**Hand-over after the customer visit: under-ride jacking AGV, 500 kg**

The customer moves palletised parts from a store to assembly lines with hand trucks and wants that done without a driver. He needs a low carrier that drives beneath a standing load, lifts it, follows a line on the floor and sets the load down at its station. We expect to sell 200 a year, at a middle price.

**Load and stands**
- Payload 500 kg, on plastic pallets of 1200 x 1000 mm.
- The stands leave a passage 800 mm wide and 360 mm high. The carrier enters from either end.
- The load must rise at least 30 mm clear of its stand within 10 s, and stay up if power fails.

**Route**
- Magnetic tape and 125 kHz floor tags are already laid.
- Travel speed is 0.83 m/s. Ramps reach 5%.
- Floor bolts stand proud, so we need 15 mm of clearance on the level.
- It turns on the spot with its load, within a clear circle of 1.8 m.
- The halls are dry but dusty.

**Vehicle**
- At most 1.5 m long and 250 kg, which is what the workshop hoist takes.
- 48 V, to suit the site's chargers. It runs 24 hours on a charge, at four round trips an hour of 50 m each way, loaded one way.
- The battery must come out in the aisle, without a hoist.

**People**
- They walk in the same aisles. At travel speed it must stop before it touches anyone. Close to a wall, a touch must stop it.
- The lift may not open a gap that catches a hand.
- ISO 3691-4 applies.

**Our shop**
We are a sheet-metal and machining shop with a small assembly crew. Large press tools and large moulds won't pay at this volume.

---

## What the stand and the floor ask

The passage leaves 360 mm for wheels, lift, battery and platform. I set the lowered height at 340 and the stroke at 60, so the load rises to 400, 40 above its stand.

- **Lift:** 500 kg and about 30 kg of platform weigh 530 x 9.81 = 5.2 kN. On an uneven floor two diagonal supports may carry it all, 2.6 kN each.
- **Travel:** I budget 200 kg for the vehicle, but reckon drives and stops with 720 kg in all. A rolling drag of 5% (an estimate) is 353 N, and a 5% ramp adds another 353 N.
- **Ramp foot:** with castors 920 apart, the floor at mid-length falls away by 920/4 x 0.05 = 11.5 mm. At the crest it rises as much.

## Carrying the load without bending the frame

| Choice | Option | At the brief's limits | Result |
|---|---|---|---|
| Lift | Scissor, 400 mm arms, 50 mm closed | 5.2 kN / tan 7.2° = 41 kN to start it | Too much force |
| | One jack in the middle | 5.2 kN x 0.92 m / 4 = 1.2 kN m through the frame | Heavy frame |
| | Four screw jacks, each over a castor | Load goes straight down, but for the castors' 36 mm trail | Chosen |
| Steering | Steered wheel at one end, fixed axle at the other | Far end sweeps 675 + 460 = 1135 mm, a 2.3 m circle | Misses 1.8 m |
| | Two driven wheels at mid-length | Vehicle sweeps 1.38 m | Chosen |
| Drive mounting | Rigid | Wheels hang free at a ramp's foot | No grip |
| | Sprung, +12/-15 mm | Follows 11.5 mm both ways | Chosen |

Each jack stands on a 10 mm lift beam between two posts, 68 and 55 mm away. At 2.6 kN the moment is 2600 x 68 x 55 / 123 = 79 N m. About 66 mm of metal remains between the bores, so the stress is 79 000 / (66 x 10²/6) = 72 MPa in S355, or 85 with the load 100 mm off centre, of 355 at yield.

The castors have twin wheels, which roll around the swivel instead of scrubbing under load. At a ramp's foot, two diagonal castors take (7063 - 1288)/2 = 2.9 kN each. A load 100 mm off centre makes that 2.9 + 4.9 x 100/1029 = 3.4 kN, too much for a 300 kg castor, so I take 400 kg ones with wheels 32 mm wide. They swing 90 mm about the swivel, and the cups leave 93.

## Grip without lifting the empty vehicle

Each drive has two springs of 9.6 N/mm, pressed in by 38 mm: 730 N. With the module's own weight the tyre carries about 865 N. The pair takes 1730 N of the empty vehicle's 1962 N, so the castors keep the floor. At a friction of 0.5 the tyres push 865 N, against 706 N needed on the ramp.

That is 35 N m per wheel. A 400 W motor through 30:1 gives 34 N m rated and 100 peak, which suits short ramps. At 0.83 m/s the motor runs at 2400 of its 3000 rpm.

The wheel sits between two 6005 bearings in milled cheek plates, so the hollow-shaft gearbox carries torque only.

## Lifting level, and staying up

One motor for all four jacks would need a long shaft through the space over the electrics. I use one 200 W motor at each end, driving two jacks by cross shafts, and accept that the two must be kept in step. Absolute encoders do that; 0.3 mm of difference stops both.

With 25:1, a 4 mm lead and 22% efficiency, each motor lifts 2π x 0.22 x 0.64 x 25 / 0.004 = 5.5 kN, enough for the whole load. The screw's lead angle is 4°, so it locks itself, and the motors have brakes.

Two 20 mm guide shafts at each jack keep side loads off the screw. The platform's 89 mm skirt stays inside the body through the whole stroke, with a 4 mm gap.

## Stopping for people

A scanner at each end guards travel. In the worst stop, the two tyres carry 640 N each at a friction of 0.5. Less the ramp's pull, that leaves 287 N, or 0.40 m/s² without castor drag. From 0.9 m/s, with 0.15 s of delay, the vehicle needs 0.135 + 1.015 = 1.15 m. With ballast up to 241 kg, 741 in all, 277 N are left, or 0.373 m/s², and it needs 0.135 + 1.085 = 1.22 m. The scanner's measuring error and brake wear take 0.1 each, and toes below the beam 0.15. That makes 1.57 m, which a field of 1.6 m only just covers.

For the last stretch before a wall, the shelf below the scanner is a sliding bumper. It has 13 mm of travel, because it must still shelter the scanner when pushed in. At 0.04 m/s it would use 5 mm to switch, 6 in the delay and, without castor drag on a ramp, 2 on the brakes, which is the whole travel. So the safety relay enforces 0.03 m/s: 5 + 4.5 + 1.1 = 10.6 mm.

## Pieces, and what 200 a year allows

| Pieces | Material | Process and its demands |
|---|---|---|
| Base plate, bulkheads, cups, posts, rails | S355 | Laser, saw, lathe; welded. Posts faced and tapped afterwards |
| Lift beams | S355, 10 mm | Laser; bores and dowel slots in one holding |
| Cheeks, blocks, guide housings | 6061 | Milled or turned |
| Wheel hub and tread | Cast iron, polyurethane | Sand-cast and turned; tread moulded on |
| Axles, cross shafts | C45 | Turned, keyseated, ground |
| Platform | S355 deck and tubes, DC01 skirt | Laser, saw, brake; welded |
| Doors, panels, top covers | DC01, 1.5 mm | Laser, with brake bends where needed |
| Noses | ABS, 4 mm | Vacuum-formed; the upper part leans back 29° |
| Shelves | A356 | Sand-cast, 2° draft |
| Bumper corners, lamp housings, switch pocket | ABS | Small moulds, drafted |
| Name panel, lamp rims, sounder box | PA12 | Printed |

I buy motors, gearboxes, jacks, castors, bumper rails, battery, scanners and drivers. No piece needs a large press tool, and the only large mould is the nose's, one-sided for vacuum.

## Battery and leads

The 24 V side draws up to 2.25 A besides the brakes, about 60 W from the battery. Driving takes (353 N x 200 m + 98 N x 200 m) / 3600 s = 25 W, or 36 W at 70% efficiency. With brakes and lifts that makes about 102 W, or 2.45 kWh in 24 hours. The battery holds 48 V x 60 Ah = 2.88 kWh.

It lies crosswise on acetal slides and comes out to the left, 2 mm above the sill, whose screws are therefore countersunk. Motor and encoder cables pass the bulkheads on one side, sensor and safety cables on the other, in snap bushings. Leads have slack at the sprung drives, and loops let a nose draw out 300 mm before it is unplugged.

## Building and servicing

1. Weld the frame, machine the posts, coat, and bolt in the castors.
2. Slide in the drive modules from the sides; screw the sills across their notches.
3. Fit sensors, bumper guides and the two complete lift beams, then battery and electrics.
4. Slide on the noses; fit shelves, doors, panels and platform.

A tyre comes out sideways after door, sill and outer cheek. A nose comes off with the vehicle on its wheels.

## Check against the brief

| Target | Verdict |
|---|---|
| 500 kg | Met by calculation, with the load up to 100 mm off centre: at a ramp's foot on an uneven floor a castor then takes 3.4 kN, or 3.5 with the ballast in, of its 3.9; to be tested |
| Passage 800 x 360 | Met: 705 over the latches, 340 high |
| 30 mm clear in 10 s | Met at the platform: 40 nominal, less about 4 of sag; 8 s. The loaded pallet's own sag is to be tested; above 6 mm it asks for a longer stroke |
| Stays up without power | Met by screws, which hold from a friction of 0.07 (greased bronze has about 0.1), and brakes, which face 0.13 N m at most; to be tested |
| 1.5 m long | Met: 1.35 m |
| 250 kg | 200 kg budgeted, but the pieces as drawn make about 221 without cables; up to 241 with ballast; to be weighed. Four eye bolts take the hoist, with the platform off |
| 0.83 m/s | Met: 2400 of 3000 rpm, at 18 of 34 N m on the level |
| 5% ramps | Loaded, met at a friction of 0.5: 865 N for the 727 needed with the ballast in. At 0.45, with springs a tenth too weak, 713 are left, so drag and friction must be measured and, if need be, a grippier tread chosen. Empty, the drives push up 2172 N at a sharp crest, more than the budgeted 1962 N and as much as the pieces drawn weigh, so it rocks there. Ballast must bring it above 2172/9.81 = 221 kg, balanced about the drives. Springs a tenth too strong add 190 N and ask for 241 kg, so their force must be measured first |
| 15 mm floor clearance | Met: 19.5 under the M10 screw heads |
| Turn within 1.8 m | Met: the pallet sweeps about 1.6 m |
| Tape and tags | Sensors at both ends, reader in the middle; to be tested |
| 48 V, 24 hours | 48 V met; the customer must say whether his chargers suit lithium cells and give the pilot signal. 24 hours are not shown: aged to 80%, the pack holds 2.30 kWh of the 2.45 needed, before ramps and the reserve for pushing. It must grow or the 60 W shrink; running time to be tested |
| Battery out in the aisle | Not met until there is a trolley. Both doors must come off. Its 30 kg are too much to carry by hand, so a low trolley goes with the vehicle: a sheet-metal bed on braked castors, 31 + 22 = 53 mm high and so level with the slides. It is still to be drawn |
| Stop before contact | Not shown: 1.57 of 1.6 m, with the ballast in and all allowances, hangs on a friction of 0.5. At 0.45, without castor drag, the stop alone takes 1.55 m, or 1.94 with weak springs. With 0.35 of allowances the field must grow to 2.3 m, and loaded stops down a dusty ramp, with the ballast in, must confirm it |
| Stop on touch | Missed in part: only the shelf senses, at creep speed, with 2.4 mm of its travel to spare on a ramp (1.5 at the weakest grip). The corners beside it and the load's overhanging sides do not. The corners need pressure-sensitive edges, whose profile, leads and inputs at the safety relay are to be worked out. Where the load comes within 500 mm of a wall, a fence must keep people out |
| No gap for a hand | Met on the vehicle: 4 mm. Missed between load and stand, where 40 mm closes as the load is set down, and between platform and load, where 20 mm closes as it lifts. The stands need sides closed up to the raised load, and the scanners must stop the lift when anyone nears an open end; those fields are to be worked out |
| Dust | Jacks and wheel bearings are sealed, the guides' bushes are not and still need wipers; to be tested |
| ISO 3691-4 | To be assessed, with the performance level of each safety function |
| Middle price | Not costed; bought units and shop hours are to be priced |

The model that follows still lacks the trolley, the ballast, the guides' wipers and the corners' pressure-sensitive edges. All four, the battery's capacity, the stopping field, the fences, the closed stands and the scanner fields for the lift hold up its release.

design.py (build123d, millimetres) builds the pieces and their assembly, and ends with product, the parts list, where each made piece names the folder of its shop programs. Its other words: bodies: what moves as one, the first standing still; joins: how the copies of a body hold; joints: a tree, each at 0 in the pose drawn; stops: copies that meet at the end of a range; couples: gears, screws, belts and cables; rolls: how it runs on the floor; springs: their two ends; cables: drawn only; order: each copy with the way it comes from, and how far; show: about six seconds of the product at work; along: threaded on before the wire is fixed; carries: the load of its use; yearly: how many are made in a year; spec: the ratings, loads, sizes and flows of such a product; drives: what moves each axis; tools: tool points with their payload. Part 1 of 5:

FILE: design.py
"""Under-ride jacking AGV, 500 kg: two sprung drive wheels, four castors, and a platform on four worm screw jacks."""

import math
from functools import cache

from build123d import *


def tan(angle):
    return math.tan(math.radians(angle))


def polar(radius, angle):
    return radius * math.cos(math.radians(angle)), radius * math.sin(math.radians(angle))


def corners(x, y):
    return [(-x, -y), (x, -y), (x, y), (-x, y)]


def mirrored(half):
    """A closed outline from its half at +Y, which runs from the middle outward and back."""
    return [*half, *((x, -y) for x, y in reversed(half) if y)]


# Envelope. The front is at -X and the left side at -Y; what stands at an end is drawn for the rear and turned for the front.
HALF_LENGTH, HALF_WIDTH, HEIGHT = 675, 350, 340
GROUND_CLEARANCE = 25
BODY_TOP = 320
SIDE_END = 488  # the flat sides end here
STROKE = 60
OVERTRAVEL = 2  # from each limit switch to its hard stop
SKIN = 1.5  # doors, panels, skirt and top covers
GAP = 1.5  # between covers
EDGE_BREAK = 0.3  # on every cut edge that a hand meets; it is left off the solids
RUNNING = 0.04  # comes off a shaft or spigot that slides in its bore
TIGHT = 0.01  # goes on to a ball bearing's shaft (k5), and comes off its housing (M7)
DRAFT, MOULD_WALL = 1.5, 2.5  # of the moulded pieces
SHUT_OFF = 3  # the lean of an open end, along which a mould's halves shut on each other

PITCH = {3: 0.5, 4: 0.7, 5: 0.8, 6: 1.0, 8: 1.25, 10: 1.5, 12: 1.75}
TAP_DRILL = {3: 2.5, 4: 3.3, 5: 4.2, 6: 5.0, 8: 6.8, 10: 8.5, 12: 10.2}
CLEAR = {3: 3.4, 4: 4.5, 5: 5.5, 6: 6.6, 8: 9, 10: 11, 12: 13.5}
KEYS = {5: (5, 3, 2.3), 6: (6, 3.5, 2.8), 8: (7, 4, 3.3)}  # DIN 6885 by width: height, depth in the shaft, depth in the hub
SOCKET_HEADS = {3: (5.5, 3, 2.5), 4: (7, 4, 3), 5: (8.5, 5, 4), 6: (10, 6, 5), 8: (13, 8, 6), 10: (16, 10, 8)}  # ISO 4762: diameter, height, key
BUTTON_HEADS = {4: (7.6, 2.2, 2.5), 5: (9.5, 2.75, 3), 6: (10.5, 3.3, 4), 8: (14, 4.4, 5), 10: (17.5, 5.5, 6)}  # ISO 7380
PAN_HEADS = {2.9: (5.5, 2.4), 4.2: (8, 3.5), 4.8: (9.1, 4)}
BEARING_6005, INNER_RING_D = (25, 47, 12), 32  # bore, outside, width
BUSH_BORE, BUSH_D, BUSH_L, BUSH_FLANGE_D, BUSH_FLANGE_T = 20, 26, 20, 32, 3
ROD_D = BUSH_BORE - RUNNING
AXLE_D = BEARING_6005[0] + TIGHT
HUB_BORE, CHEEK_SEAT_D = (d - TIGHT for d in BEARING_6005[:2])
FLOAT_SEAT_D, FLOAT = BEARING_6005[1] + 0.02, 0.5  # the outer wheel bearing slides in its seat (G7), and ends short of the floor

# Welded frame
BASE_T = 6
BASE_TOP = GROUND_CLEARANCE + BASE_T
INSIDE_Y = HALF_WIDTH - SKIN
BASE_END = [(SIDE_END - 4, INSIDE_Y), (SIDE_END - 4, 334), (554, 334), (597, 273), (565, 273), (565, 227), (616, 227)]  # the notch passes the heads under a nose shoe
BASE_NOSE_Y, WHEEL_NOTCH = 132, 180
TUBE, TUBE_WALL, TUBE_R = 20, 2, 3
BULKHEAD_X, BULKHEAD_T, BULKHEAD_TOP = 359, 3, 290
SKIRT_SLOT = (310, 238)  # inner edge and floor of the slot into which the skirt sinks
RIVET_NUT_HOLE, RIVET_NUT_HEAD = 6, 1  # M4, flat head; the covers lie on the heads
RAIL_Y, RAIL_Z = 330, BODY_TOP - SKIN - RIVET_NUT_HEAD - TUBE / 2
SILL_Y, SILL_L = INSIDE_Y - TUBE / 2, 2 * BULKHEAD_X - 2
SILL_SCREWS, COUNTERSINK = [(way * x, 0) for way in (-1, 1) for x in (105, 220, 335)], 13.44  # M6, ISO 10642
COVER_Z = 310.5  # underside of the top covers
BUSHING_D, HARNESS_Z = 20, 272
HARNESS_Y = {"motor": 78, "encoder": 108, "safety": -81, "trunk": -111}
JACK_X, JACK_Y = 460, 230  # each jack stands over a castor
CUP_D, CUP_WALL = 194, 4
LID_D, LID_T = 190, 10
POST_D, POST_X, POST_THREAD, POST_SPIGOT = 24, (-68, 55), 20, (16, 4)
POST_SCREW_THREAD = 16  # M6, in uprights and tray posts

# Twin-wheel castors. The two crowned wheels roll against each other as the fork swivels, so they hardly scrub.
CASTOR_H, CASTOR_D, CASTOR_W, CASTOR_TRAIL = 130, 100, 32, 36
CASTOR_TRACK, CASTOR_CROWN = 35, 2
CASTOR_PLATE = (135, 110, 5)
CASTOR_HOLES = corners(52.5, 40)

# Drive module, about the middle of its wheel with +Y outward
TRACK, WHEEL_D, WHEEL_W, HUB_D = 560, 200, 50, 184
HUB_BOSS_D, HUB_NOSE_D, HUB_RIM_D, HUB_WEB, HUB_DRAFT = 50, 31, 168, 8, 3
PULLER_HOLES = [(0, -45), (0, 45)]  # M8
# The tread is bonded to the primed rim and keyed into it: two ribs hold it sideways, and the pegs alone carry the peak torque, at 3.5 MPa
TREAD_RIB_Z, TREAD_RIB_W, TREAD_RIB_DEPTH = 15, 6, 2
TREAD_PEGS, TREAD_PEG_D, TREAD_PEG_DEPTH = 16, 8, 2.5
RISE, DROP = 12, 15  # the foot of a 5% ramp asks for a drop of 11.5
FORK = 30  # from the wheel's middle to each cheek
CHEEK_L, CHEEK_H, CHEEK_T, CHEEK_BORE = 324, 100, 15, 41
RETAINER_D, RETAINER_T, RETAINER_SCREWS, RETAINER_THREAD = 70, 2, [polar(30, 90 + 120 * k) for k in range(3)], 10
BLOCK_X, BLOCK_H = (106, 162), 90
GUIDE_AT, SPRING_AT = (125, -11), (146, 13)  # the other block is turned half round, so the springs balance on the wheel
BLOCK_SCREW_X, BLOCK_SCREW_Z, BLOCK_THREAD = {-1: 151, 1: 119}, 26, 17  # by the side of the block
DOWEL_D, DOWEL_L = 6, 20
SPRING_D, SPRING_WIRE, SPRING_COILS, SPRING_FREE = 25, 3.5, 16, 131  # 9.6 N/mm: 865 N on a tyre, and the empty vehicle stays on its castors
SPRING_SEAT_D, SPRING_SEAT_DEPTH = 27, 20
BRIDGE_Z, BRIDGE_T, BRIDGE_RECESS = 115, 12, 3
UPRIGHT_X, UPRIGHT_T, UPRIGHT_SCREW_Y = 170, 12, 18
DRIVE_BASE = BASE_TOP - WHEEL_D / 2
SPRING_Z = BLOCK_H / 2 - SPRING_SEAT_DEPTH
SPRING_FITTED = BRIDGE_Z + BRIDGE_RECESS - SPRING_Z
SPRING_ROD_D, SPRING_ROD_L, SPRING_ROD_THREAD, SPRING_ROD_STUD, SPRING_ROD_HOLE = 12, 155, 58, 16, 19
SPRING_ROD_FLATS = (8, 7)  # across and high: a spanner holds the rod while its nut is set
BUFFER_BORE = 19.4  # it grips its rod
BUFFER_Z = BLOCK_H / 2 + BUSH_FLANGE_T + RISE
AXLE_SHOULDER = FORK + BEARING_6005[2]
AXLE_END_D, AXLE_END, AXLE_THREAD = 20, -84, 21
AXLE_KEYS = [(8, 32, BEARING_6005[0], 0), (6, 28, AXLE_END_D, -66)]  # width, length, shaft, place
DRIVE_RATIO = 30
DRIVE_GEARBOX_HOLES = corners(40, 40)
DRIVE_GEARBOX_FLANGE, DRIVE_GEARBOX_INPUT, GEARBOX_CUBE = 10, -80, 64

# Servo motors with the 60 flange: 50 pilot, four holes on a 70 circle, 14 shaft
MOTOR_SQUARE, MOTOR_PILOT, MOTOR_FLANGE_T, MOTOR_SHAFT_D, MOTOR_SHAFT_L = 60, 50, 8, 14, 30
MOTOR_HOLES = [polar(35, 45 + 90 * k) for k in range(4)]
DRIVE_MOTOR_L, LIFT_MOTOR_L = 140, 118
MOTOR_SOCKETS, MOTOR_SOCKET_Y = {"motor": 45, "encoder": 15}, 46  # from the motor's back
MOTOR_OFFSET = 75  # from a gearbox's output axis to the motor's flange

# Worm screw jack, a bought unit, about its screw at the housing's underside
WORM_X, WORM_Z, WORM_D, WORM_FACE, WORM_END, JACK_RATIO = -32.5, 32, 22, 28, 80, 5
WHEEL_TIP_D, WHEEL_FACE, NUT_D, NUT_L = 47, 16, 30, 44
SCREW_D, SCREW_LEAD, SCREW_CORE, SCREW_ROOT_W, SCREW_ANGLE = 20, 4, 15.5, 1.45, 30  # Tr20 x 4, ISO 2904
SCREW_THREAD_L, SCREW_RELIEF, SCREW_NECK_D, SCREW_SHOULDER, SCREW_SPIGOT_D = 102, 8, 15, 118, 12
HOUSING_X, HOUSING_Y, HOUSING_H, HOUSING_SCREWS, HOUSING_THREAD = (-57, 38), 40, 58, corners(25, 24), 12
JACK_CAP, JACK_WIPER, JACK_SEAL = (60, 5), (32, 3), (44, 6)  # across and high: bearing cap, wiper, and the worm's seal caps
JACK_PILOT, JACK_TUBE = (32, 6), (28, 58)  # across and deep: the shut tube takes the lowered screw
JACK_DOWEL, JACK_DOWEL_D, JACK_DOWEL_L = (-46, 0), 5, 16
DOWEL_SLOT_L, DOWEL_SLOT_W = 7, JACK_DOWEL_D + RUNNING  # in the lift beam
NIPPLE_X = -47
LINE_D, LINE_KEY_L = 15, 20  # the line of shafts from gearbox to worms
CROSS_SHAFT_Y, COUPLING_D, COUPLING_L, COUPLING_HUB = (3, 149), 30, 50, 14
LINE_KEY_AT = 13  # from a shaft's end
LIFT_RATIO = 5

# Lift beam and guides, about the middle of the jacks' line
BEAM_Z, BEAM_T = 223, 10
BEAM_TOP = BEAM_Z + BEAM_T
BEAM_HALF = [(-80, 50), (-46, 62), (-46, 135), (-80, 180), (-80, 262), (-42, 318), (42, 318), (67, 262), (67, 198), (48, 150)]
GUIDE_Y, GUIDE_D, GUIDE_SCREW_X, GUIDE_FLANGE, GUIDE_SPIGOT = 66, 32, 24, (62, 36, 8), (34, 6)
LIFT_GEARBOX_HOLES, LIFT_GEARBOX_DOWELS, LIFT_GEARBOX_FOOT = corners(22, 42), [(0, -42), (0, 42)], 8
EYE_AT = (15, 62)  # an eye bolt tightens at any angle: all round, its ring clears the lowered skirt, the gearbox and the guard
COVER_POST_AT, COVER_POST_D, COVER_POST_THREAD = (57, 251), 12, 12
HEAD_L, HEAD_W, HEAD_T, HEAD_RECESS, HEAD_BOLT_Y, PIN_D = 164, 36, 12, 2, 33, 4
HEAD_COUNTERBORE, HEAD_COUNTERBORE_D = 5, 15
STOP_D, STOP_T, STOP_FLOOR, FLAG_D, FLAG_T = 38, 15, 5, 46, 5  # the inductive limit switches see only the flag, a rim at the collar's foot
LIMIT_Y, LIMIT_SCREWS, LIMIT_GAP, LIMIT_L, LIMIT_SETTING = 128, [(-9, 113), (9, 113)], 1, 45, 1.5
GUARD_Y, GUARD_L, GUARD_X, GUARD_Z, GUARD_T = 108, 138, (-51, -13), (16, 52), 2  # outside sizes, above the beam
GUARD_LEG_L, GUARD_NOTCH_X, GUARD_FOOT_X, GUARD_SCREWS = 72, -19.5, 5, [(-3, -25), (-3, 25)]

# Platform. Its skirt stays inside the body through the whole stroke, so no gap opens for a finger or for dirt.
DECK_L, DECK_W, DECK_T, DECK_CORNER, PAD_T = 1006, 632, 3, 23, 2
SKIRT_GAP, SKIRT_LAP = 4, 4.5  # all round, and below the top covers when raised
DECK_TUBE_W, DECK_TUBE_H, DECK_TUBE_Y = 40, 20, (100, 293)
DECK_Z = HEIGHT - PAD_T - DECK_T  # lowered, as are head, stop and limits
HEAD_Z = DECK_Z - DECK_TUBE_H - HEAD_T
SKIRT_H = DECK_Z + STROKE - COVER_Z + SKIRT_LAP
STOP_Z = BEAM_Z - STROKE - OVERTRAVEL
LIMIT_Z = (STOP_Z - STOP_T, STOP_Z + STROKE - STOP_T + FLAG_T)  # each trips as the flag's edge reaches its middle
GUIDE_H = HEAD_Z - OVERTRAVEL - BUSH_FLANGE_T - BEAM_TOP
DECK_BOLT_Y = [side * (JACK_Y + way * HEAD_BOLT_Y) for side in (-1, 1) for way in (-1, 1)]
PAD_L, PAD_W, PAD_Y, PAD_R = 980, 296, 160, 30
GREASE_HOLES, GREASE_HOLE_D = corners(JACK_X + NIPPLE_X, JACK_Y), 20

# Nose: turned about an upright axis at NOSE_AXIS, and cut off by the two wings
NOSE_X, NOSE_R, NOSE_WALL = 628, 850, 4
NOSE_AXIS = NOSE_X - NOSE_R
NOSE_BOTTOM, NOSE_KNEE, NOSE_TOP = 70, 218, 317
NOSE_LEAN, NOSE_BLEND, WING_ANGLE, NOSE_CORNER_R = 29, 30, 7, 16
BAND_OPENING = [(329, 0), (329, 164), (309, 206)]  # Y and Z, right half
BAND_R, BAND_T, BAND_ANGLE = NOSE_R - NOSE_WALL, 4, 23.2
TRIM_R, TRIM_T = (786, 800), 3
BUTTON_ANGLE, BUTTON_Z, BUTTON_HOLE = 15.3, 276, 22.2
NAME_PANEL_ANGLE, NAME_PANEL_Z, NAME_PANEL_T = 8, (236, 314), 10
NAME_PANEL_NOTCH, NAME_PANEL_NOTCH_ANGLE = (6, 8, 12), 7  # two in its top rim
UPPER_LUG_AT, LOWER_LUG_AT, LUG_W = (770, 11), (828, 16.5), 20  # radius and angle
INSERTS = {4: (5.6, 8.1), 6: (8, 12.7)}  # heat-set, by thread: hole and length
ANTENNA_ANGLE, ANTENNA_Z, ANTENNA_T = 3.5, (252, 270), 1.5
LAMP_ANGLE = 16.8
LAMP_OUTLINE = [(-81, 104), (-71, 94), (82, 92), (78, 135), (48, 200), (-51, 200), (-81, 172)]  # across and up
LAMP_RIM_W, LAMP_RIM_T, LAMP_LAP, LENS_T, LAMP_DEPTH = 7, 3, 4, 2, 14
LAMP_BOARD, LAMP_BOARD_Z, LAMP_BOARD_HOLES, LAMP_CABLE_Z = (96, 26), 176, [(-42, -6), (42, -6)], 152
LEDS, LED_PITCH, LED_Y = 5, 18, 6
SCANNER_D, SCANNER_Z, SCANNER_H, SCANNER_BACK = 64, 102, 70, 590
SCANNER_COLLAR = (32, 37)  # the ring under its window
SCANNER_SCREWS, SCANNER_CABLE_Z, SCANNER_BRACKET_T = [(-18, 16), (18, 16)], 40, 4
SHELF_X, SHELF_FRONT_Z, SHELF_SLOPE, SHELF_WALL, SHELF_DRAFT = HALF_LENGTH, 49, 21, 5, 2
SHELF_CORNER_Y, SHELF_TIP, SHELF_HEEL = 143, (639, 231), (598, 202)
SHELF_SCREW_Y, SHELF_SCREW_Z, SHELF_SEAT_X, SHELF_COUNTERBORE = 135, 57, 632, 11
SHELF_RELIEF_X, SHELF_RELIEF_W = 637, 8  # the feather edge over each counterbore is cut back
SHELF_BOSS_X, SHELF_BOSS_W, SHELF_BOSS_Z = (618, 662), 20, 47
BAND_NOTCH_ANGLE, BAND_NOTCH_Z, SHELF_PLAY = 15, (70, 81), 1.5  # the shelf slides in under band and corners
CORNER_SCREWS, CORNER_RIB_ANGLE = [(606, 245), (590, 266)], 35
CORNER_LAND_AT, CORNER_LAND_SLOPE = (283, 80), 10  # Y and Z: from here outward its top ends in a land against the band, not in a feather edge
# A nose stands with its corners on two shoes, whose screws lie under the shelf and are reached from above
SHOE_OUTLINE = [(596, 168), (630, 168), (630, 190), (616, 222), (616, 246), (588, 285), (563, 285), (563, 205)]
SHOE_T, SHOE_SCREWS = 3, [(620, 178), (614, 200)]
SHOE_TOP = BASE_TOP + SHOE_T
FOOT_L, FOOT_T, FOOT_SCREWS = 61, 2.5, [(-18, 24), (18, 24)]

# The shelf is the mechanical bumper: it slides on two rails against two springs, and meets the base plate while it still stands ahead of the scanner.
# Each carrier's flag stands before a safety switch at rest and leaves it after 3 (5 at the most), so a loose switch or a bent wing stops the vehicle too.
# Sizes about the foot of a carrier's front face, on the base plate
SCANNER_SHELTER = 2
BUMPER_TRAVEL = SHELF_X - NOSE_X - SCANNER_D / 2 - SCANNER_SHELTER
BASE_NOSE_X = SHELF_X - SHELF_WALL - BASE_T * tan(SHELF_DRAFT) - BUMPER_TRAVEL  # the shelf stops against it
BUMPER_Z = SHELF_SCREW_Z - BASE_TOP
PROFILE_SIZE, PROFILE_X, PROFILE_PITCH = (75, 12, 8), -27.5, 25  # miniature profile rail 12
PROFILE_SCREWS = [(PROFILE_X + k * PROFILE_PITCH, 0) for k in (-1, 0, 1)]
CARRIAGE_L, CARRIAGE_W, CARRIAGE_Z, CARRIAGE_THREAD = 45.4, 27, (3, 13), 3.5
CARRIER, CARRIER_H, CARRIER_COUNTERBORE = 30, 20, (6, 7)
CARRIER_FLAG_L, CARRIER_FLAG_Y = 8, 19  # one at each side of its back, so it fits either side
CARRIER_SCREWS = [(x - CARRIER / 2, y) for x, y in corners(10, 10)]
SHOULDER_D, SHOULDER_L, SHOULDER_THREAD, SHOULDER_HEAD, BUMPER_BUFFER = 8, 50, 11, (13, 5.5, 4), 6  # ISO 7379
BRACKET_T, BRACKET_Y, BRACKET_Z, BRACKET_FOOT, BRACKET_SCREWS = 3, 30, (12, 36), (-97, 26), [(-89, -7), (-89, 7)]
BUMPER_SPRING_D, BUMPER_SPRING_WIRE, BUMPER_SPRING_COILS, BUMPER_SPRING_FREE = 14, 1.1, 9, 56  # 23 to 43 N for the pair
BUMPER_SPRING_FITTED = SHOULDER_L - BUMPER_BUFFER - BRACKET_T
BRACKET_X = -CARRIER - BUMPER_SPRING_FITTED  # the face that the spring stands on
BUMPER_SWITCH_AT, BUMPER_SWITCH_GAP = (CARRIER_FLAG_L - CARRIER - 1, 21), 0.8  # X and Z; from the flag

# Sides
SEAM_LOW, SEAM_HIGH, SEAM_RISE, SEAM_R = 215, 292, (-165, -5), 170
DOOR_FLANGE, PANEL_FLANGE = 14, HALF_WIDTH - DECK_W / 2 - SKIRT_GAP
PANEL_SCREW_X = (-440, -150, 150, 440)
HOOK_X = (-300, 300)
LATCH_AT, LATCH_SIZE, LATCH_STUDS = (124, 262), (48, 38), [(-31, 0), (31, 0)]
SOUNDER_AT, SOUNDER_SIZE, SOUNDER_SCREWS = (390, 271), 78, [(330, 252), (330, 280)]
POCKET_AT, POCKET_SIZE, POCKET_DEPTH, POCKET_HOLE_X, POCKET_STUDS = (-270, 155), (120, 70), 42, 27, corners(45, 44)
SCREEN_AT, SCREEN_SIZE, SCREEN_STUDS = (95, 196), (112, 70), corners(63, 20)
COVER_R, COVER_TIP_X = 795, 484.5

# Battery, sensors and electrics
BATTERY, BATTERY_X = (160, 540, 185), 269  # it passes under the lowered skirt, and leaves 13 beside the uprights for its leads
BATTERY_PLUG_Z = 87  # in its left end, straight behind the door and below the lowered skirt
BATTERY_PEG, PEG_SLEEVE_L, BATTERY_GROOVE = (35, -250), 20, (17, 8)  # off centre: a battery that is turned round meets the peg
SLIDE_W, SLIDE_H, SLIDE_LIP, SLIDE_PLAY = 22, 22, (5, 10), 1
SLIDE_END, SLIDE_LEAD_IN, SLIDE_SCREW_Y = 326, 55, (-230, 0, 230)
SLIDE_X = BATTERY[0] / 2 + SLIDE_PLAY + SLIDE_LIP[0] - SLIDE_W / 2
BATTERY_SCREW_X, BATTERY_SCREW_Z, BATTERY_FOOT_Y, BATTERY_SETTING = 35, 25, 24, 2
TAPE_X, TAPE_Z, TAPE_SENSOR, TAPE_CLEAR = 497, 30, (35, 165, 25), 25  # no steel comes nearer to the sensor than that
TAPE_BRACKET_W, TAPE_FOOT_SCREWS, TAPE_SCREWS = 36, [(0, -117), (0, 117)], [(0, -40), (0, 40)]
TAPE_SOCKET_Y = -68
SENSOR_HUB_X = 556
HUB_PORTS = ["trunk", "safety", "left bumper", "left lamp", "left button", "tape", "scanner", "lower limit", "upper limit", "right button", "right lamp", "right bumper"]
SCANNER_FOOT_SCREWS = [(606, -42), (606, 42)]
READER_SIZE, READER_SCREW_X, READER_SPACER, READER_Z = 80, 62, 12, (28, 50)
TRAY_X, TRAY_Y, TRAY_Z, TRAY_T = (-335, 135), 220, 175, 3
TRAY_TOP = TRAY_Z + TRAY_T
TRAY_POSTS = [(x, y) for x in (-315, 112) for y in (-190, 190)]
DRIVE_CABLE_X = {name: -MOTOR_OFFSET - DRIVE_MOTOR_L + back for name, back in MOTOR_SOCKETS.items()}
DRIVE_CABLE_Y, READER_CABLE = 22, (112, 45)
TRAY_BUSHINGS = [(x, side * DRIVE_CABLE_Y) for x in DRIVE_CABLE_X.values() for side in (-1, 1)] + [READER_CABLE]
PLUG_H, EAR_T = 10, 3
RELAY_PORTS = [
    ["coil", "right drive brake", None, "rear lift", "rear"],
    ["key", "supply", "front lift", "rear lift brake", "charge"],
    ["left drive brake", "brakes", None, "right drive speed", "right drive"],
    ["front", "left drive", "left drive speed", "board", "front lift brake"],
]
# Each bought unit: length, width, height, and where its sockets stand
UNITS = {
    "Servo driver": (140, 76, 32, {"encoder": (-45, 0), "motor": (-15, 0), "supply": (15, 0), "signal": (45, 0), "safety": (61, 0), "speed": (-30, 22), "brake": (30, 22)}),
    "Computer": (130, 84, 30, {"supply": (-45, 20), "serial": (10, -20), "screen": (45, 20), "front antenna": (-15, 20), "rear antenna": (15, 20)}),
    "Converter": (130, 60, 32, {"in": (48, 12), "key": (20, -12), "brakes": (18, 12), "relay": (-5, 12), "board": (-28, 12), "computer": (-50, -12)}),
    "Contactor": (56, 44, 52, {"in": (14, 0), "out": (-14, 0), "coil": (0, -15)}),
    "Charge relay": (56, 44, 40, {"in": (-14, 10), "out": (14, 10), "pilot": (0, -12)}),
    "Fuse holder": (70, 26, 28, {"in": (22, 0), "out": (-22, 0)}),
    "Terminal block": (100, 40, 26, {"fused": (20, -10), "feed": (0, -10), "switched": (-20, -10), "minus": (40, -10), "charge": (20, 10), "converter": (-40, -10),
                                     "left drive": (-40, 10), "right drive": (-20, 10), "front lift": (0, 10), "rear lift": (40, 10)}),
    "Safety relay": (96, 76, 50, {port: (19 * column - 38, 18 * row - 27) for row, ports in enumerate(RELAY_PORTS) for column, port in enumerate(ports) if port}),
    "Sensor hub": (189, 30, 26, {port: (15 * k - 81, 7) for k, port in enumerate(HUB_PORTS)} | {"antenna trunk": (-66, -8), "antenna": (-36, -8)}),
}
TRAY_LAYOUT = {
    "left drive": ("Servo driver", -155, -165, 0), "right drive": ("Servo driver", -155, 165, 0),
    "front lift": ("Servo driver", 12, -165, 0), "rear lift": ("Servo driver", 12, 165, 0),
    "computer": ("Computer", -283, 0, 90), "converter": ("Converter", -75, -70, 0), "contactor": ("Contactor", 55, -100, 0),
    "fuse": ("Fuse holder", 82, -60, 0), "block": ("Terminal block", 68, -18, 0), "relay": ("Safety relay", 60, 66, 90), "charger": ("Charge relay", -285, 130, 0),
}
BOARD_T, BOARD_SIZE, BOARD_AT, STANDOFF = 1.6, (160, 100), (-62, 62), 10
BOARD_HOLES = [(x, y) for x in (-74, 0, 74) for y in (-44, 44)]
BOARD_SOCKETS = {"supply": (-61, -42), "left drive": (-40, -42), "front lift": (-18, -42), "reader": (18, -42), "relay": (56, -42), "rear trunk": (48, 42),
                 "rear lift": (16, 42), "right drive": (-16, 42), "front trunk": (-48, 42), "computer": (-73, 20), "sounder": (73, -24)}

# Cargo
PALLET, PALLET_AT, PALLET_ASKEW = (1200, 1000, 150), 32, 2.6
CARTON, CARTONS_AT = (680, 405, 465), (0, 34)

ON_BASE = (Align.CENTER, Align.CENTER, Align.MIN)
UNDER = (Align.CENTER, Align.CENTER, Align.MAX)


# Features that many pieces share


def level(z):
    return Plane.XY.offset(z)


def underside(z):
    """A face that looks down; its Y runs against the piece's."""
    return Plane((0, 0, z), (1, 0, 0), (0, 0, -1))


def facing(way, origin):
    """An upright face that looks that way, with its Y up."""
    return Plane(origin, Vector(0, 0, 1).cross(Vector(way)), way)


def holes(face, spots, d, depth):
    with Locations(*(face.location * Pos(spot) for spot in spots)):
        Cylinder(d / 2, depth, align=UNDER, mode=Mode.SUBTRACT)


def tapped(face, spots, size, depth):
    """Blind threads, drilled two pitches deeper."""
    holes(face, spots, size, depth)
    holes(face, spots, TAP_DRILL[size], depth + 2 * PITCH[size])


def lead_in(face, spots, d, size=0.5):
    with Locations(*(face.location * Pos(spot) for spot in spots)):
        Cone(d / 2, d / 2 + size, size, align=UNDER, mode=Mode.SUBTRACT)


def slots(face, spots, d, setting, depth):
    """For what is set that far each way along the face's Y."""
    with BuildSketch(face) as cut:
        with Locations(*spots):
            SlotCenterToCenter(2 * setting, d, rotation=90)
    extrude(cut.sketch, -depth, mode=Mode.SUBTRACT)


def round_holes(spots, d):
    with Locations(*spots):
        Circle(d / 2, mode=Mode.SUBTRACT)


def windows(spots, length, width, radius):
    with Locations(*spots):
        RectangleRounded(length, width, radius, mode=Mode.SUBTRACT)


def turned(outline, mode=Mode.ADD):
    """Revolves an outline of (radius, z) about Z."""
    with BuildSketch(Plane.XZ) as half:
        Polygon(*outline, align=None)
    revolve(half.sketch, Axis.Z, mode=mode)


def shaft(d, start, end, edge=0.5):
    """The outline of a plain length, chamfered at both ends."""
    return [(d / 2 - edge, start), (d / 2, start + edge), (d / 2, end - edge), (d / 2 - edge, end)]


def solid_bar(outline):
    return [(0, outline[0][1]), *outline, (0, outline[-1][1])]


def keyseat(width, length, d, z):
    """In a shaft along Z, on its +X side."""
    with BuildSketch(Plane.YZ.offset(d / 2 - KEYS[width][1])) as slot:
        with Locations((0, z)):
            SlotOverall(length, width, rotation=90)
    extrude(slot.sketch, d, mode=Mode.SUBTRACT)


def keyed_bore(width, d, start, end):
    with Locations((0, 0, start)):
        Cylinder(d / 2, end - start, align=ON_BASE, mode=Mode.SUBTRACT)
        Box(d / 2 + KEYS[width][2], width, end - start, align=(Align.MIN, Align.CENTER, Align.MIN), mode=Mode.SUBTRACT)


def helical_groove(lead, root, mouth, root_width, angle, first, turns):
    """Turns of a right-hand groove about Z; the first starts on +X at that height."""
    mouth_width = root_width + 2 * abs(mouth - root) * tan(angle / 2)
    with BuildPart() as turn:
        with BuildLine() as path:
            Helix(lead, lead, (root + mouth) / 2)
        with BuildSketch(Plane.XZ):
            Polygon((root, -root_width / 2), (mouth, -mouth_width / 2), (mouth, mouth_width / 2), (root, root_width / 2), align=None)
        sweep(path=path.line, is_frenet=True)
    return [Pos(0, 0, first + k * lead) * turn.part for k in range(turns)]


def folded(plane, line, t):
    """The section of sheet that lies to the left of a line of bends, each of inside radius t."""
    line = [Vector(point) for point in line]
    lefts = [Vector(0, 0, 1).cross(b - a).normalized() for a, b in zip(line, line[1:])]
    other = [point + shift * t for point, shift in zip(line, [lefts[0], *((a + b) / (1 + a.dot(b)) for a, b in zip(lefts, lefts[1:])), lefts[-1]])]
    with BuildSketch(plane) as section:
        Polygon(*line, *reversed(other), align=None)
        for near, far, a, b in zip(line[1:], other[1:], lefts, lefts[1:]):
            outer, inner = (near, far) if a.cross(b).Z > 0 else (far, near)
            fillet(section.vertices().sort_by_distance(outer)[0], 2 * t)
            fillet(section.vertices().sort_by_distance(inner)[0], t)
    return section.sketch


def box_tube(width, height, length):
    """Along X, about its middle."""
    with BuildSketch(Plane.YZ) as section:
        RectangleRounded(width, height, TUBE_R)
        RectangleRounded(width - 2 * TUBE_WALL, height - 2 * TUBE_WALL, TUBE_R - TUBE_WALL, mode=Mode.SUBTRACT)
    extrude(section.sketch, length / 2, both=True)


def both_ends(spots):
    return [(way * x, way * y) for way in (1, -1) for x, y in spots]


def both_sides(spots):
    return [(x, side * y) for side in (1, -1) for x, y in spots]


def on_slides():
    return [(BATTERY_X + x, y) for x in (-SLIDE_X, SLIDE_X) for y in SLIDE_SCREW_Y]


def at_bumper(spots):
    return [(SHELF_BOSS_X[0] + x, side * SHELF_SCREW_Y + y) for side in (-1, 1) for x, y in spots]


def on_nose(radius, angle):
    x, y = polar(radius, angle)
    return NOSE_AXIS + x, y


def unit_ears(kind):
    return both_ends([(UNITS[kind][0] / 2 + 5.5, 0)])


def wing_y(x):
    return HALF_WIDTH - (x - SIDE_END) * tan(WING_ANGLE)


def foot_place(side):
    """A foot's outer face lies in the plane of the wing, with its +Y inward."""
    x = SIDE_END + GAP + FOOT_L / 2
    return Location((x, side * wing_y(x), GROUND_CLEARANCE), 180 - WING_ANGLE if side > 0 else WING_ANGLE)


# Frame


def make_base_plate():
    drives = [(x, TRACK / 2 + y) for x, y in corners(UPRIGHT_X, UPRIGHT_SCREW_Y)]
    feet = [tuple((foot_place(side) * Pos(spot)).position)[:2] for side in (-1, 1) for spot in FOOT_SCREWS]
    battery = [(BATTERY_X + x, y) for x, y in corners(BATTERY_SCREW_X, BATTERY[1] / 2 + BATTERY_FOOT_Y)]
    sensors = [(TAPE_X + x, y) for x, y in TAPE_FOOT_SCREWS] + [(SENSOR_HUB_X, y) for y, _ in unit_ears("Sensor hub")] + [(READER_SCREW_X, 0)]
    end = [*BASE_END, (BASE_NOSE_X, BASE_NOSE_Y)]
    with BuildPart() as plate:
        with BuildSketch():
            Polygon(*both_ends([(x, -y) for x, y in end] + end[::-1]), align=None)
            round_holes(corners(JACK_X, JACK_Y), CUP_D - 2 * CUP_WALL - 2)
            windows(both_ends([(0, HALF_WIDTH)]), WHEEL_NOTCH, 2 * (HALF_WIDTH - TRACK / 2 + FORK), 8)  # open, so that a wheel comes out sideways
            windows(both_ends([(TAPE_X, 0)]), *(length + 2 * TAPE_CLEAR for length in TAPE_SENSOR[:2]), 8)
            windows([(0, 0)], READER_SIZE + 24, READER_SIZE + 24, 8)
            round_holes(both_ends([(x, TRACK / 2 + y) for x, y in both_ends([GUIDE_AT])]), CLEAR[10])
            round_holes(both_ends(drives) + TRAY_POSTS + on_slides(), CLEAR[6])
            round_holes(both_ends(at_bumper(PROFILE_SCREWS)), CLEAR[4])
            round_holes([(BATTERY_X + BATTERY_PEG[0], BATTERY_PEG[1])], 8)  # M8
            round_holes(both_ends(SCANNER_FOOT_SCREWS + both_sides(SHOE_SCREWS) + [(x, SILL_Y) for x, _ in SILL_SCREWS]) + battery, 6)  # M6
            round_holes(both_ends(feet), 5)  # M5
            round_holes(both_ends(sensors + at_bumper(BRACKET_SCREWS)), 4)  # M4
        extrude(amount=BASE_T)
    return plate.part


def make_castor_cup():
    with BuildPart() as cup:
        with BuildSketch():
            Circle(CUP_D / 2)
            Circle(CUP_D / 2 - CUP_WALL, mode=Mode.SUBTRACT)
        extrude(amount=CASTOR_H - BASE_TOP)
    return cup.part


def make_cup_lid():
    with BuildPart() as lid:
        with BuildSketch():
            Circle(LID_D / 2)
            round_holes(CASTOR_HOLES, 10)  # M10
            round_holes([(x, 0) for x in POST_X], POST_SPIGOT[0] + 0.2)
        extrude(amount=LID_T)
    return lid.part


POST_H = BEAM_Z - CASTOR_H - LID_T
POST_FOOT = [*shaft(POST_SPIGOT[0], -POST_SPIGOT[1], 0, 1)[:2], (POST_SPIGOT[0] / 2, 0), (POST_D / 2, 0)]


def make_jack_post():
    """Its spigot stands in the lid. All eight are faced and tapped in the welded frame, in one holding."""
    with BuildPart() as post:
        turned(solid_bar([*POST_FOOT, (POST_D / 2, POST_H)]))
        tapped(level(POST_H), [(0, 0)], 10, POST_THREAD)
    return post.part


def make_bulkhead():
    ear, rail = RAIL_Z - TUBE / 2, (RAIL_Y - TUBE / 2, RAIL_Y + TUBE / 2)
    notch = SOUNDER_AT[1] - SOUNDER_SIZE / 2 - 2
    half = [(INSIDE_Y, BASE_TOP), (INSIDE_Y, notch), (rail[1], notch), (rail[1], ear), (rail[0], ear), (rail[0], SKIRT_SLOT[1]), SKIRT_SLOT, (SKIRT_SLOT[0], BULKHEAD_TOP)]
    with BuildPart() as plate:
        with BuildSketch(Plane.YZ):
            Polygon(*half, *((-y, z) for y, z in reversed(half)), align=None)
            windows([(y, 150) for y in (-215, 0, 215)], 175, 170, 25)
            round_holes([(y, HARNESS_Z) for y in HARNESS_Y.values()], BUSHING_D)
            round_holes([(-y, z) for y, z in SOUNDER_SCREWS], CLEAR[4])
        extrude(amount=BULKHEAD_T)
    return plate.part


def make_sill():
    """It is screwed across the wheel's notch, and comes off for a change of tyre."""
    with BuildPart() as bar:
        Box(SILL_L, TUBE, TUBE, align=ON_BASE)
        holes(level(TUBE), SILL_SCREWS, CLEAR[6], TUBE)
        lead_in(level(TUBE), SILL_SCREWS, CLEAR[6], (COUNTERSINK - CLEAR[6]) / 2)
    return bar.part


def make_top_rail():
    with BuildPart() as tube:
        box_tube(TUBE, TUBE, 2 * SIDE_END - 10)
        holes(level(TUBE / 2), [(x, 0) for x in PANEL_SCREW_X], RIVET_NUT_HOLE, TUBE_WALL)
    return tube.part


# Drive module

HUB_SIDE = [(HUB_NOSE_D / 2 - 0.5, FORK), (HUB_NOSE_D / 2, FORK - 0.5), (HUB_NOSE_D / 2, WHEEL_W / 2 + 1), (HUB_NOSE_D / 2 + 1, WHEEL_W / 2), (HUB_D / 2, WHEEL_W / 2)]


def hub_recesses():
    """Cast into both sides, between boss and rim."""
    lean = FORK * tan(HUB_DRAFT)
    with BuildPart() as recesses:
        with BuildSketch(Plane.XZ) as section:
            Polygon((HUB_BOSS_D / 2, HUB_WEB / 2), (HUB_RIM_D / 2, HUB_WEB / 2), (HUB_RIM_D / 2 + lean, HUB_WEB / 2 + FORK), (HUB_BOSS_D / 2 - lean, HUB_WEB / 2 + FORK), align=None)
            fillet(section.vertices().group_by(Axis.Y)[0], 5)
        revolve(axis=Axis.Z)
        mirror(about=Plane.XY)
    return recesses.part


def tread_keys():
    """The grooves and drilled pockets of the rim, which the tread fills."""
    floor, outside = HUB_D / 2 - TREAD_PEG_DEPTH, HUB_D / 2 + 1
    with BuildPart() as keys:
        for z in (-TREAD_RIB_Z, TREAD_RIB_Z):
            ring(HUB_D - 2 * TREAD_RIB_DEPTH, 2 * outside, z - TREAD_RIB_W / 2, z + TREAD_RIB_W / 2)
        with PolarLocations(floor, TREAD_PEGS, 180 / TREAD_PEGS):
            with Locations(Rot(0, 90, 0)):
                Cylinder(TREAD_PEG_D / 2, outside - floor, align=ON_BASE)
                Cone(0, TREAD_PEG_D / 2, 0.3 * TREAD_PEG_D, align=UNDER)  # the drill's point
    return keys.part


def make_wheel_hub():
    with BuildPart() as hub:
        turned(solid_bar([(r, -z) for r, z in HUB_SIDE] + HUB_SIDE[::-1]))
        add([hub_recesses(), tread_keys()], mode=Mode.SUBTRACT)
        keyed_bore(8, HUB_BORE, -FORK, FORK)
        holes(level(HUB_WEB / 2), PULLER_HOLES, 8, HUB_WEB)
        for face in (level(FORK), underside(-FORK)):
            lead_in(face, [(0, 0)], HUB_BORE)
    return hub.part


def make_wheel_tread():
    with BuildPart() as tread:
        Cylinder(WHEEL_D / 2, WHEEL_W)
        fillet(tread.edges().filter_by(GeomType.CIRCLE), 4)
        Hole(HUB_D / 2)
        add(tread_keys())
    return tread.part


AXLE_TIP = AXLE_SHOULDER - 0.5  # short of the bearing's face, so that the end screw clamps
AXLE_OUTER = [(15, -AXLE_SHOULDER), (AXLE_D / 2, -AXLE_SHOULDER), *shaft(AXLE_D, 0, AXLE_TIP, 1)[2:]]
AXLE_INNER = [*shaft((AXLE_END_D - RUNNING), AXLE_END, 0, 1)[:2], ((AXLE_END_D - RUNNING) / 2, -AXLE_SHOULDER - 2.5), (15, -AXLE_SHOULDER - 2.5)]


def make_axle():
    with BuildPart() as axle:
        turned(solid_bar(AXLE_INNER + AXLE_OUTER))
        for key in AXLE_KEYS:
            keyseat(*key)
        tapped(level(AXLE_TIP), [(0, 0)], 10, AXLE_THREAD)
    return axle.part


def cheek_screws(side):
    """On the cheek at that side of the wheel, seen from the wheel: X of the screws and dowel of each block."""
    return [side * BLOCK_SCREW_X[side], -side * BLOCK_SCREW_X[-side]]


def cheek_seat(gearbox):
    """Diameter and depth. The bearing at the gearbox locates the axle, and the other one floats."""
    return (CHEEK_SEAT_D, BEARING_6005[2]) if gearbox else (FLOAT_SEAT_D, BEARING_6005[2] + FLOAT)


def cheek(gearbox):
    """Its face toward the wheel lies at Z = 0."""
    xs, (seat, depth) = cheek_screws(1), cheek_seat(gearbox)
    with BuildPart() as plate:
        with BuildSketch() as outline:
            Rectangle(CHEEK_L, CHEEK_H)
            chamfer(outline.vertices(), 6)
            round_holes([(x, z) for x in xs for z in (-BLOCK_SCREW_Z, BLOCK_SCREW_Z)], CLEAR[8])
            round_holes([(x, 0) for x in xs], DOWEL_D)
            round_holes([(0, 0)], CHEEK_BORE)
            if gearbox:
                round_holes(DRIVE_GEARBOX_HOLES, 8)  # M8
            else:
                windows(both_ends([(68, 0)]), 56, 60, 15)
        extrude(amount=-CHEEK_T)
        holes(level(0), [(0, 0)], seat, depth)
        lead_in(level(0), [(0, 0)], seat)
        if gearbox:
            tapped(level(0), RETAINER_SCREWS, 4, RETAINER_THREAD)
    return plate.part


def make_inner_cheek():
    return cheek(gearbox=True)


def make_outer_cheek():
    return cheek(gearbox=False)


def make_bearing_retainer():
    with BuildPart() as retainer:
        with BuildSketch():
            Circle(RETAINER_D / 2)
            round_holes([(0, 0)], CHEEK_BORE)
            round_holes(RETAINER_SCREWS, CLEAR[4])
        extrude(amount=RETAINER_T)
    return retainer.part


def make_sliding_block():
    with BuildPart() as block:
        with Locations((sum(BLOCK_X) / 2, 0)):
            Box(BLOCK_X[1] - BLOCK_X[0], 2 * FORK, BLOCK_H)
        holes(level(BLOCK_H / 2), [GUIDE_AT], BUSH_D, BLOCK_H)
        lead_in(level(BLOCK_H / 2), [GUIDE_AT], BUSH_D)
        lead_in(underside(-BLOCK_H / 2), [(GUIDE_AT[0], -GUIDE_AT[1])], BUSH_D)
        holes(level(BLOCK_H / 2), [SPRING_AT], SPRING_SEAT_D, SPRING_SEAT_DEPTH)
        tapped(level(SPRING_Z), [SPRING_AT], 10, SPRING_ROD_HOLE)
        for side, x in BLOCK_SCREW_X.items():
            face = facing((0, side, 0), (x, side * FORK, 0))
            tapped(face, [(0, -BLOCK_SCREW_Z), (0, BLOCK_SCREW_Z)], 8, BLOCK_THREAD)
            holes(face, [(0, 0)], DOWEL_D, DOWEL_L / 2)
            holes(face, [(0, 0)], DOWEL_D - 0.2, DOWEL_L / 2 + 1)
    return block.part


def ground_rod(length, size):
    with BuildPart() as rod:
        turned(solid_bar(shaft(ROD_D, 0, length, 1)))
        for face in (level(length), underside(0)):
            tapped(face, [(0, 0)], size, 2.5 * size)
    return rod.part


GUIDE_ROD_L = BRIDGE_Z + BRIDGE_RECESS - DRIVE_BASE


def make_guide_rod():
    return ground_rod(GUIDE_ROD_L, 10)


SPRING_ROD_FOOT = [*shaft(10, -SPRING_ROD_STUD, 0, 1)[:2], (5, -3), (3.9, -3), (3.9, 0), (SPRING_ROD_D / 2, 0)]  # M10 with its relief
SPRING_ROD_TOP = shaft(SPRING_ROD_D, 0, SPRING_ROD_L, 1.2)[2:]  # M12


def make_spring_rod():
    with BuildPart() as rod:
        turned(solid_bar(SPRING_ROD_FOOT + SPRING_ROD_TOP))
        with Locations(*((0, side * (SPRING_ROD_FLATS[0] + SPRING_ROD_D) / 2, SPRING_ROD_L) for side in (-1, 1))):
            Box(SPRING_ROD_D, SPRING_ROD_D, SPRING_ROD_FLATS[1], align=UNDER, mode=Mode.SUBTRACT)
    return rod.part


def coil_spring(d, wire, fitted):
    with BuildPart() as spring:
        Cylinder(d / 2, fitted, align=ON_BASE)
        Hole(d / 2 - wire)
    return spring.part


def make_suspension_spring():
    return coil_spring(SPRING_D, SPRING_WIRE, SPRING_FITTED)


def make_bridge_plate():
    """Its underside lies at Z = 0."""
    with BuildPart() as plate:
        with BuildSketch():
            RectangleRounded(2 * UPRIGHT_X + UPRIGHT_T, 2 * FORK + 4, 3)
            windows([(0, 0)], 180, 30, 14)
            round_holes(corners(UPRIGHT_X, UPRIGHT_SCREW_Y), CLEAR[6])
            round_holes(both_ends([GUIDE_AT]), CLEAR[10])
            round_holes(both_ends([SPRING_AT]), CLEAR[12])
        extrude(amount=BRIDGE_T)
        for spot, d in ((GUIDE_AT, BUSH_BORE), (SPRING_AT, SPRING_SEAT_D)):
            holes(level(BRIDGE_RECESS), both_ends([spot]), d, BRIDGE_RECESS)
    return plate.part


UPRIGHT_H = BRIDGE_Z - DRIVE_BASE


def make_upright():
    with BuildPart() as bar:
        Box(UPRIGHT_T, 2 * FORK, UPRIGHT_H, align=ON_BASE)
        for face in (level(UPRIGHT_H), underside(0)):
            tapped(face, both_sides([(0, UPRIGHT_SCREW_Y)]), 6, POST_SCREW_THREAD)
    return bar.part


# Lift


def at_jacks(spots):
    return [(x, side * JACK_Y + y) for side in (-1, 1) for x, y in spots]


def at_gearbox(spots):
    return [(WORM_X + x, y) for x, y in spots]


BEAM_BORES = {JACK_PILOT[0]: at_jacks([(0, 0)]), GUIDE_SPIGOT[0]: at_jacks(both_sides([(0, GUIDE_Y)]))}
# A jack is centred by its pilot and the gearbox by its first dowel. The dowel that clocks each stands in a slot, which points at that centre
BEAM_SLOTS = {0: at_jacks([JACK_DOWEL]), 90: at_gearbox(LIFT_GEARBOX_DOWELS[1:])}  # by their angle

def make_lift_beam():
    """Jacks, guides and gearbox stand in bores and dowel slots that are all cut in one holding."""
    with BuildPart() as beam:
        with BuildSketch() as outline:
            Polygon(*mirrored(BEAM_HALF), align=None)
            fillet(outline.vertices(), 10)
            windows([(WORM_X, 0)], MOTOR_SQUARE + 4, MOTOR_SQUARE + 4, 3)
            for d, spots in BEAM_BORES.items():
                round_holes(spots, d)
            round_holes(at_jacks([(x, 0) for x in POST_X]), CLEAR[10])
            round_holes(at_jacks(HOUSING_SCREWS), CLEAR[6])
            round_holes(at_gearbox(LIFT_GEARBOX_DOWELS[:1]), JACK_DOWEL_D)
            for angle, spots in BEAM_SLOTS.items():
                with Locations(*spots):
                    SlotOverall(DOWEL_SLOT_L, DOWEL_SLOT_W, rotation=angle, mode=Mode.SUBTRACT)
            round_holes(both_sides([COVER_POST_AT]), CLEAR[4])
            round_holes(both_sides([EYE_AT]), 10)  # M10
            round_holes(at_jacks(corners(GUIDE_SCREW_X, GUIDE_Y)) + at_gearbox(LIFT_GEARBOX_HOLES), 6)  # M6
            round_holes(LIMIT_SCREWS + both_sides([(x, GUARD_Y + y) for x, y in GUARD_SCREWS]), 4)  # M4
        extrude(amount=BEAM_T)
        for d, spots in BEAM_BORES.items():
            lead_in(level(BEAM_T), spots, d)
    return beam.part


COVER_POST_H = COVER_Z - BEAM_TOP


def tapped_post(d, height, size, depth):
    with BuildPart() as post:
        turned(solid_bar(shaft(d, 0, height)))
        for face in (level(height), underside(0)):
            tapped(face, [(0, 0)], size, depth)
    return post.part


def make_cover_post():
    return tapped_post(COVER_POST_D, COVER_POST_H, 4, COVER_POST_THREAD)


CROSS_SHAFT_KEYS = (CROSS_SHAFT_Y[0] + LINE_KEY_AT, CROSS_SHAFT_Y[1] - LINE_KEY_AT)


def make_cross_shaft():
    with BuildPart() as rod:
        turned(solid_bar(shaft(LINE_D - RUNNING, *CROSS_SHAFT_Y, 1)))
        for z in CROSS_SHAFT_KEYS:
            keyseat(5, LINE_KEY_L, LINE_D, z)
    return rod.part


GUIDE_FOOT = [*shaft(GUIDE_SPIGOT[0] - RUNNING, -GUIDE_SPIGOT[1], 0)[:2], ((GUIDE_SPIGOT[0] - RUNNING) / 2, 0)]
GUIDE_OUTSIDE = [(GUIDE_FLANGE[0] / 2, 0), (GUIDE_FLANGE[0] / 2, GUIDE_FLANGE[2]), (GUIDE_D / 2, GUIDE_FLANGE[2]), *shaft(GUIDE_D, 0, GUIDE_H)[2:]]


def make_guide_housing():
    with BuildPart() as housing:
        turned(solid_bar(GUIDE_FOOT + GUIDE_OUTSIDE))
        Box(2 * GUIDE_FLANGE[0], GUIDE_FLANGE[1], 2 * GUIDE_H, mode=Mode.INTERSECT)
        Hole(BUSH_D / 2)
        for face in (level(GUIDE_H), underside(-GUIDE_SPIGOT[1])):
            lead_in(face, [(0, 0)], BUSH_D)
        holes(level(GUIDE_FLANGE[2]), both_ends([(GUIDE_SCREW_X, 0)]), CLEAR[6], GUIDE_FLANGE[2])
    return housing.part


GUIDE_SHAFT_L = HEAD_Z + HEAD_RECESS - STOP_Z


def make_guide_shaft():
    return ground_rod(GUIDE_SHAFT_L, 8)


STOP_OUTSIDE = [*shaft(FLAG_D, 0, FLAG_T), (STOP_D / 2, FLAG_T), *shaft(STOP_D, 0, STOP_T)[2:]]
STOP_INSIDE = [(CLEAR[8] / 2, STOP_T), (CLEAR[8] / 2, STOP_T - STOP_FLOOR), (8, STOP_T - STOP_FLOOR), (8, 0)]


def make_stop_collar():
    with BuildPart() as collar:
        turned(STOP_OUTSIDE + STOP_INSIDE)
    return collar.part


def make_head_plate():
    guides = both_sides([(0, GUIDE_Y)])
    with BuildPart() as plate:
        with BuildSketch():
            RectangleRounded(HEAD_W, HEAD_L, 6)
            round_holes([(0, 0)], SCREW_SPIGOT_D)
            round_holes(guides, CLEAR[8])
            round_holes(both_sides([(0, HEAD_BOLT_Y)]), 8)  # M8
        extrude(amount=HEAD_T)
        holes(underside(0), guides, BUSH_BORE, HEAD_RECESS)
        lead_in(underside(0), [(0, 0)], SCREW_SPIGOT_D)
        holes(level(HEAD_T), guides, HEAD_COUNTERBORE_D, HEAD_COUNTERBORE)
        holes(facing((1, 0, 0), (HEAD_W / 2, 0, HEAD_T / 2)), [(0, 0)], PIN_D, HEAD_W)
    return plate.part


def make_limit_bracket():
    with BuildPart() as bracket:
        extrude(folded(Plane.YZ, [(LIMIT_Y + 2, LIMIT_Z[0] - BEAM_Z - 11), (LIMIT_Y + 2, 0), (LIMIT_Y - 23, 0)], 2), 16, both=True)
        holes(level(0), LIMIT_SCREWS, CLEAR[4], 2)
        slots(facing((0, 1, 0), (0, LIMIT_Y + 2, -BEAM_Z)), [(0, z) for z in LIMIT_Z], 8.5, LIMIT_SETTING, 2)
    return bracket.part


def make_shaft_guard():
    """It keeps cables and a fitter's hands off cross shaft and coupling. Alike at both ends, it fits either side."""
    (outer, inner), (low, top) = GUARD_X, GUARD_Z
    line = [(GUARD_FOOT_X, GUARD_T), (inner, GUARD_T), (inner, top), (outer, top), (outer, low)]
    with BuildPart() as guard:
        extrude(folded(Plane.XZ, line, GUARD_T), GUARD_L / 2, both=True)
        with Locations(*both_sides([(GUARD_NOTCH_X, (GUARD_L + GUARD_LEG_L) / 2)])):
            Box(GUARD_FOOT_X - GUARD_NOTCH_X, GUARD_L, top, align=(Align.MIN, Align.CENTER, Align.MIN), mode=Mode.SUBTRACT)  # room for the guide
        holes(level(GUARD_T), GUARD_SCREWS, CLEAR[4], GUARD_T)
    return guard.part


# Platform

BOLT_ACCESS_D = 16


def skirt_line():
    """The deck's edge at +Y, from the middle of one end to that of the other."""
    x, y = DECK_L / 2, DECK_W / 2
    half = [(x, 0), (x, y - DECK_CORNER), (x - DECK_CORNER, y)]
    return [*half, *((-x, y) for x, y in reversed(half))]


def make_deck():
    with BuildPart() as deck:
        with BuildSketch() as outline:
            Polygon(*both_ends(skirt_line()[1:-1]), align=None)
            fillet(outline.vertices(), 2 * SKIN)
            round_holes(both_ends([(JACK_X, y) for y in DECK_BOLT_Y]), BOLT_ACCESS_D)
            round_holes(GREASE_HOLES, GREASE_HOLE_D)
        extrude(amount=DECK_T)
    return deck.part


def make_deck_skirt():
    """One of two halves. It hangs flush under the deck's edge, and has no ledge."""
    with BuildPart() as skirt:
        extrude(folded(Plane.XY, skirt_line(), SKIN), -SKIRT_H)
    return skirt.part


def make_deck_end_tube():
    spots = [(y, 0) for y in DECK_BOLT_Y]
    with BuildPart() as tube:
        box_tube(DECK_TUBE_W, DECK_TUBE_H, 2 * DECK_TUBE_Y[1] + DECK_TUBE_W)
        holes(level(DECK_TUBE_H / 2), spots, BOLT_ACCESS_D, TUBE_WALL)
        holes(underside(-DECK_TUBE_H / 2), spots, CLEAR[8], TUBE_WALL)
    return tube.part


def make_deck_long_tube():
    with BuildPart() as tube:
        box_tube(DECK_TUBE_W, DECK_TUBE_H, 2 * JACK_X - DECK_TUBE_W)
    return tube.part


def make_grip_pad():
    with BuildPart() as pad:
        with BuildSketch():
            RectangleRounded(PAD_L, PAD_W, PAD_R)
            round_holes([(x, JACK_Y - PAD_Y + y) for x, y in corners(JACK_X, HEAD_BOLT_Y)], BOLT_ACCESS_D + 4)
            round_holes([(x, y - PAD_Y) for x, y in GREASE_HOLES if y > 0], GREASE_HOLE_D + 10)
        extrude(amount=PAD_T)
    return pad.part


# Nose and bumper


def nose_radius(z, inset=0):
    """Of the leaning part, inset along its normal."""
    return NOSE_R - (z - NOSE_KNEE - NOSE_BLEND * tan(NOSE_LEAN / 2)) * tan(NOSE_LEAN) - inset / math.cos(math.radians(NOSE_LEAN))


def nose_body(inset, bottom, top, back):
    knee = NOSE_KNEE + (NOSE_BLEND - inset) * tan(NOSE_LEAN / 2)
    wing = [(x, wing_y(x) - inset / math.cos(math.radians(WING_ANGLE))) for x in (back, HALF_LENGTH)]
    with BuildPart() as body:
        with BuildSketch(Plane.XZ.shift_origin((NOSE_AXIS, 0, 0))) as side:
            Polygon((0, bottom), (NOSE_R - inset, bottom), (NOSE_R - inset, knee), (nose_radius(top, inset), top), (0, top), align=None)
            fillet(side.vertices().sort_by_distance((NOSE_R - inset, knee))[0], NOSE_BLEND - inset)
        revolve(axis=Axis((NOSE_AXIS, 0, 0), (0, 0, 1)))
        with BuildSketch():
            Polygon(*mirrored(wing), align=None)
        extrude(amount=top, mode=Mode.INTERSECT)
        fillet([e for e in body.edges() if abs(e.center().Y) > 300 and e.bounding_box().size.Z > 1 and e.center().X > back + 1], NOSE_CORNER_R - inset)
    return body.part


def button_place(side):
    return Pos(NOSE_AXIS, 0) * Rot(0, 0, side * BUTTON_ANGLE) * Pos(nose_radius(BUTTON_Z), 0, BUTTON_Z) * Rot(0, 90 - NOSE_LEAN, 0)


def band_opening():
    with BuildSketch(Plane.YZ) as opening:
        Polygon(*BAND_OPENING, *((-y, z) for y, z in reversed(BAND_OPENING)), align=None)
        fillet(opening.vertices().filter_by(lambda v: v.Y > 0), 12)
    return opening.sketch


def make_nose():
    outside, inside = (nose_body(inset, BASE_TOP, NOSE_TOP + 15, SIDE_END - 30) for inset in (0, NOSE_WALL))
    with BuildPart() as nose:
        add(outside)
        add(inside, mode=Mode.SUBTRACT)
        with Locations((SIDE_END + GAP, 0, NOSE_BOTTOM)):
            Box(NOSE_R, 3 * HALF_WIDTH, NOSE_TOP - NOSE_BOTTOM, align=(Align.MIN, Align.CENTER, Align.MIN), mode=Mode.INTERSECT)
        extrude(band_opening(), HALF_LENGTH, mode=Mode.SUBTRACT)
        for side in (-1, 1):
            holes(Plane(button_place(side)).offset(1), [(0, 0)], BUTTON_HOLE, NOSE_WALL + 3)
    return nose.part


def swept_round(profile, half_angle, radius):
    """Turns a profile of (radius, z) about the nose's axis, which lies that radius behind the origin."""
    axis = Axis((-radius, 0, 0), (0, 0, 1))
    with BuildSketch(Plane(axis.position, (*polar(1, -half_angle), 0), (*polar(1, -half_angle - 90), 0))) as section:
        Polygon(*profile, align=None)
    revolve(section.sketch, axis, 2 * half_angle)


def lamp_outline(inset, plane=Plane.YZ, radius=0):
    with BuildSketch(plane) as outline:
        Polygon(*LAMP_OUTLINE, align=None)
        if inset:
            offset(amount=-inset, kind=Kind.INTERSECTION)
        if radius:
            fillet(outline.vertices(), radius)
    return outline.sketch


def lamp_place(side):
    return Pos(NOSE_AXIS, 0) * Rot(0, 0, side * LAMP_ANGLE) * Pos(BAND_R, 0)


def band_layer(inner, outer, half_angle, bottom=BASE_TOP, top=NOSE_KNEE):
    swept_round([(inner, bottom), (outer, bottom), (outer, top), (inner, top)], half_angle, BAND_R)


SCANNER_WINDOW = (SCANNER_D + 4, SCANNER_H + 4)
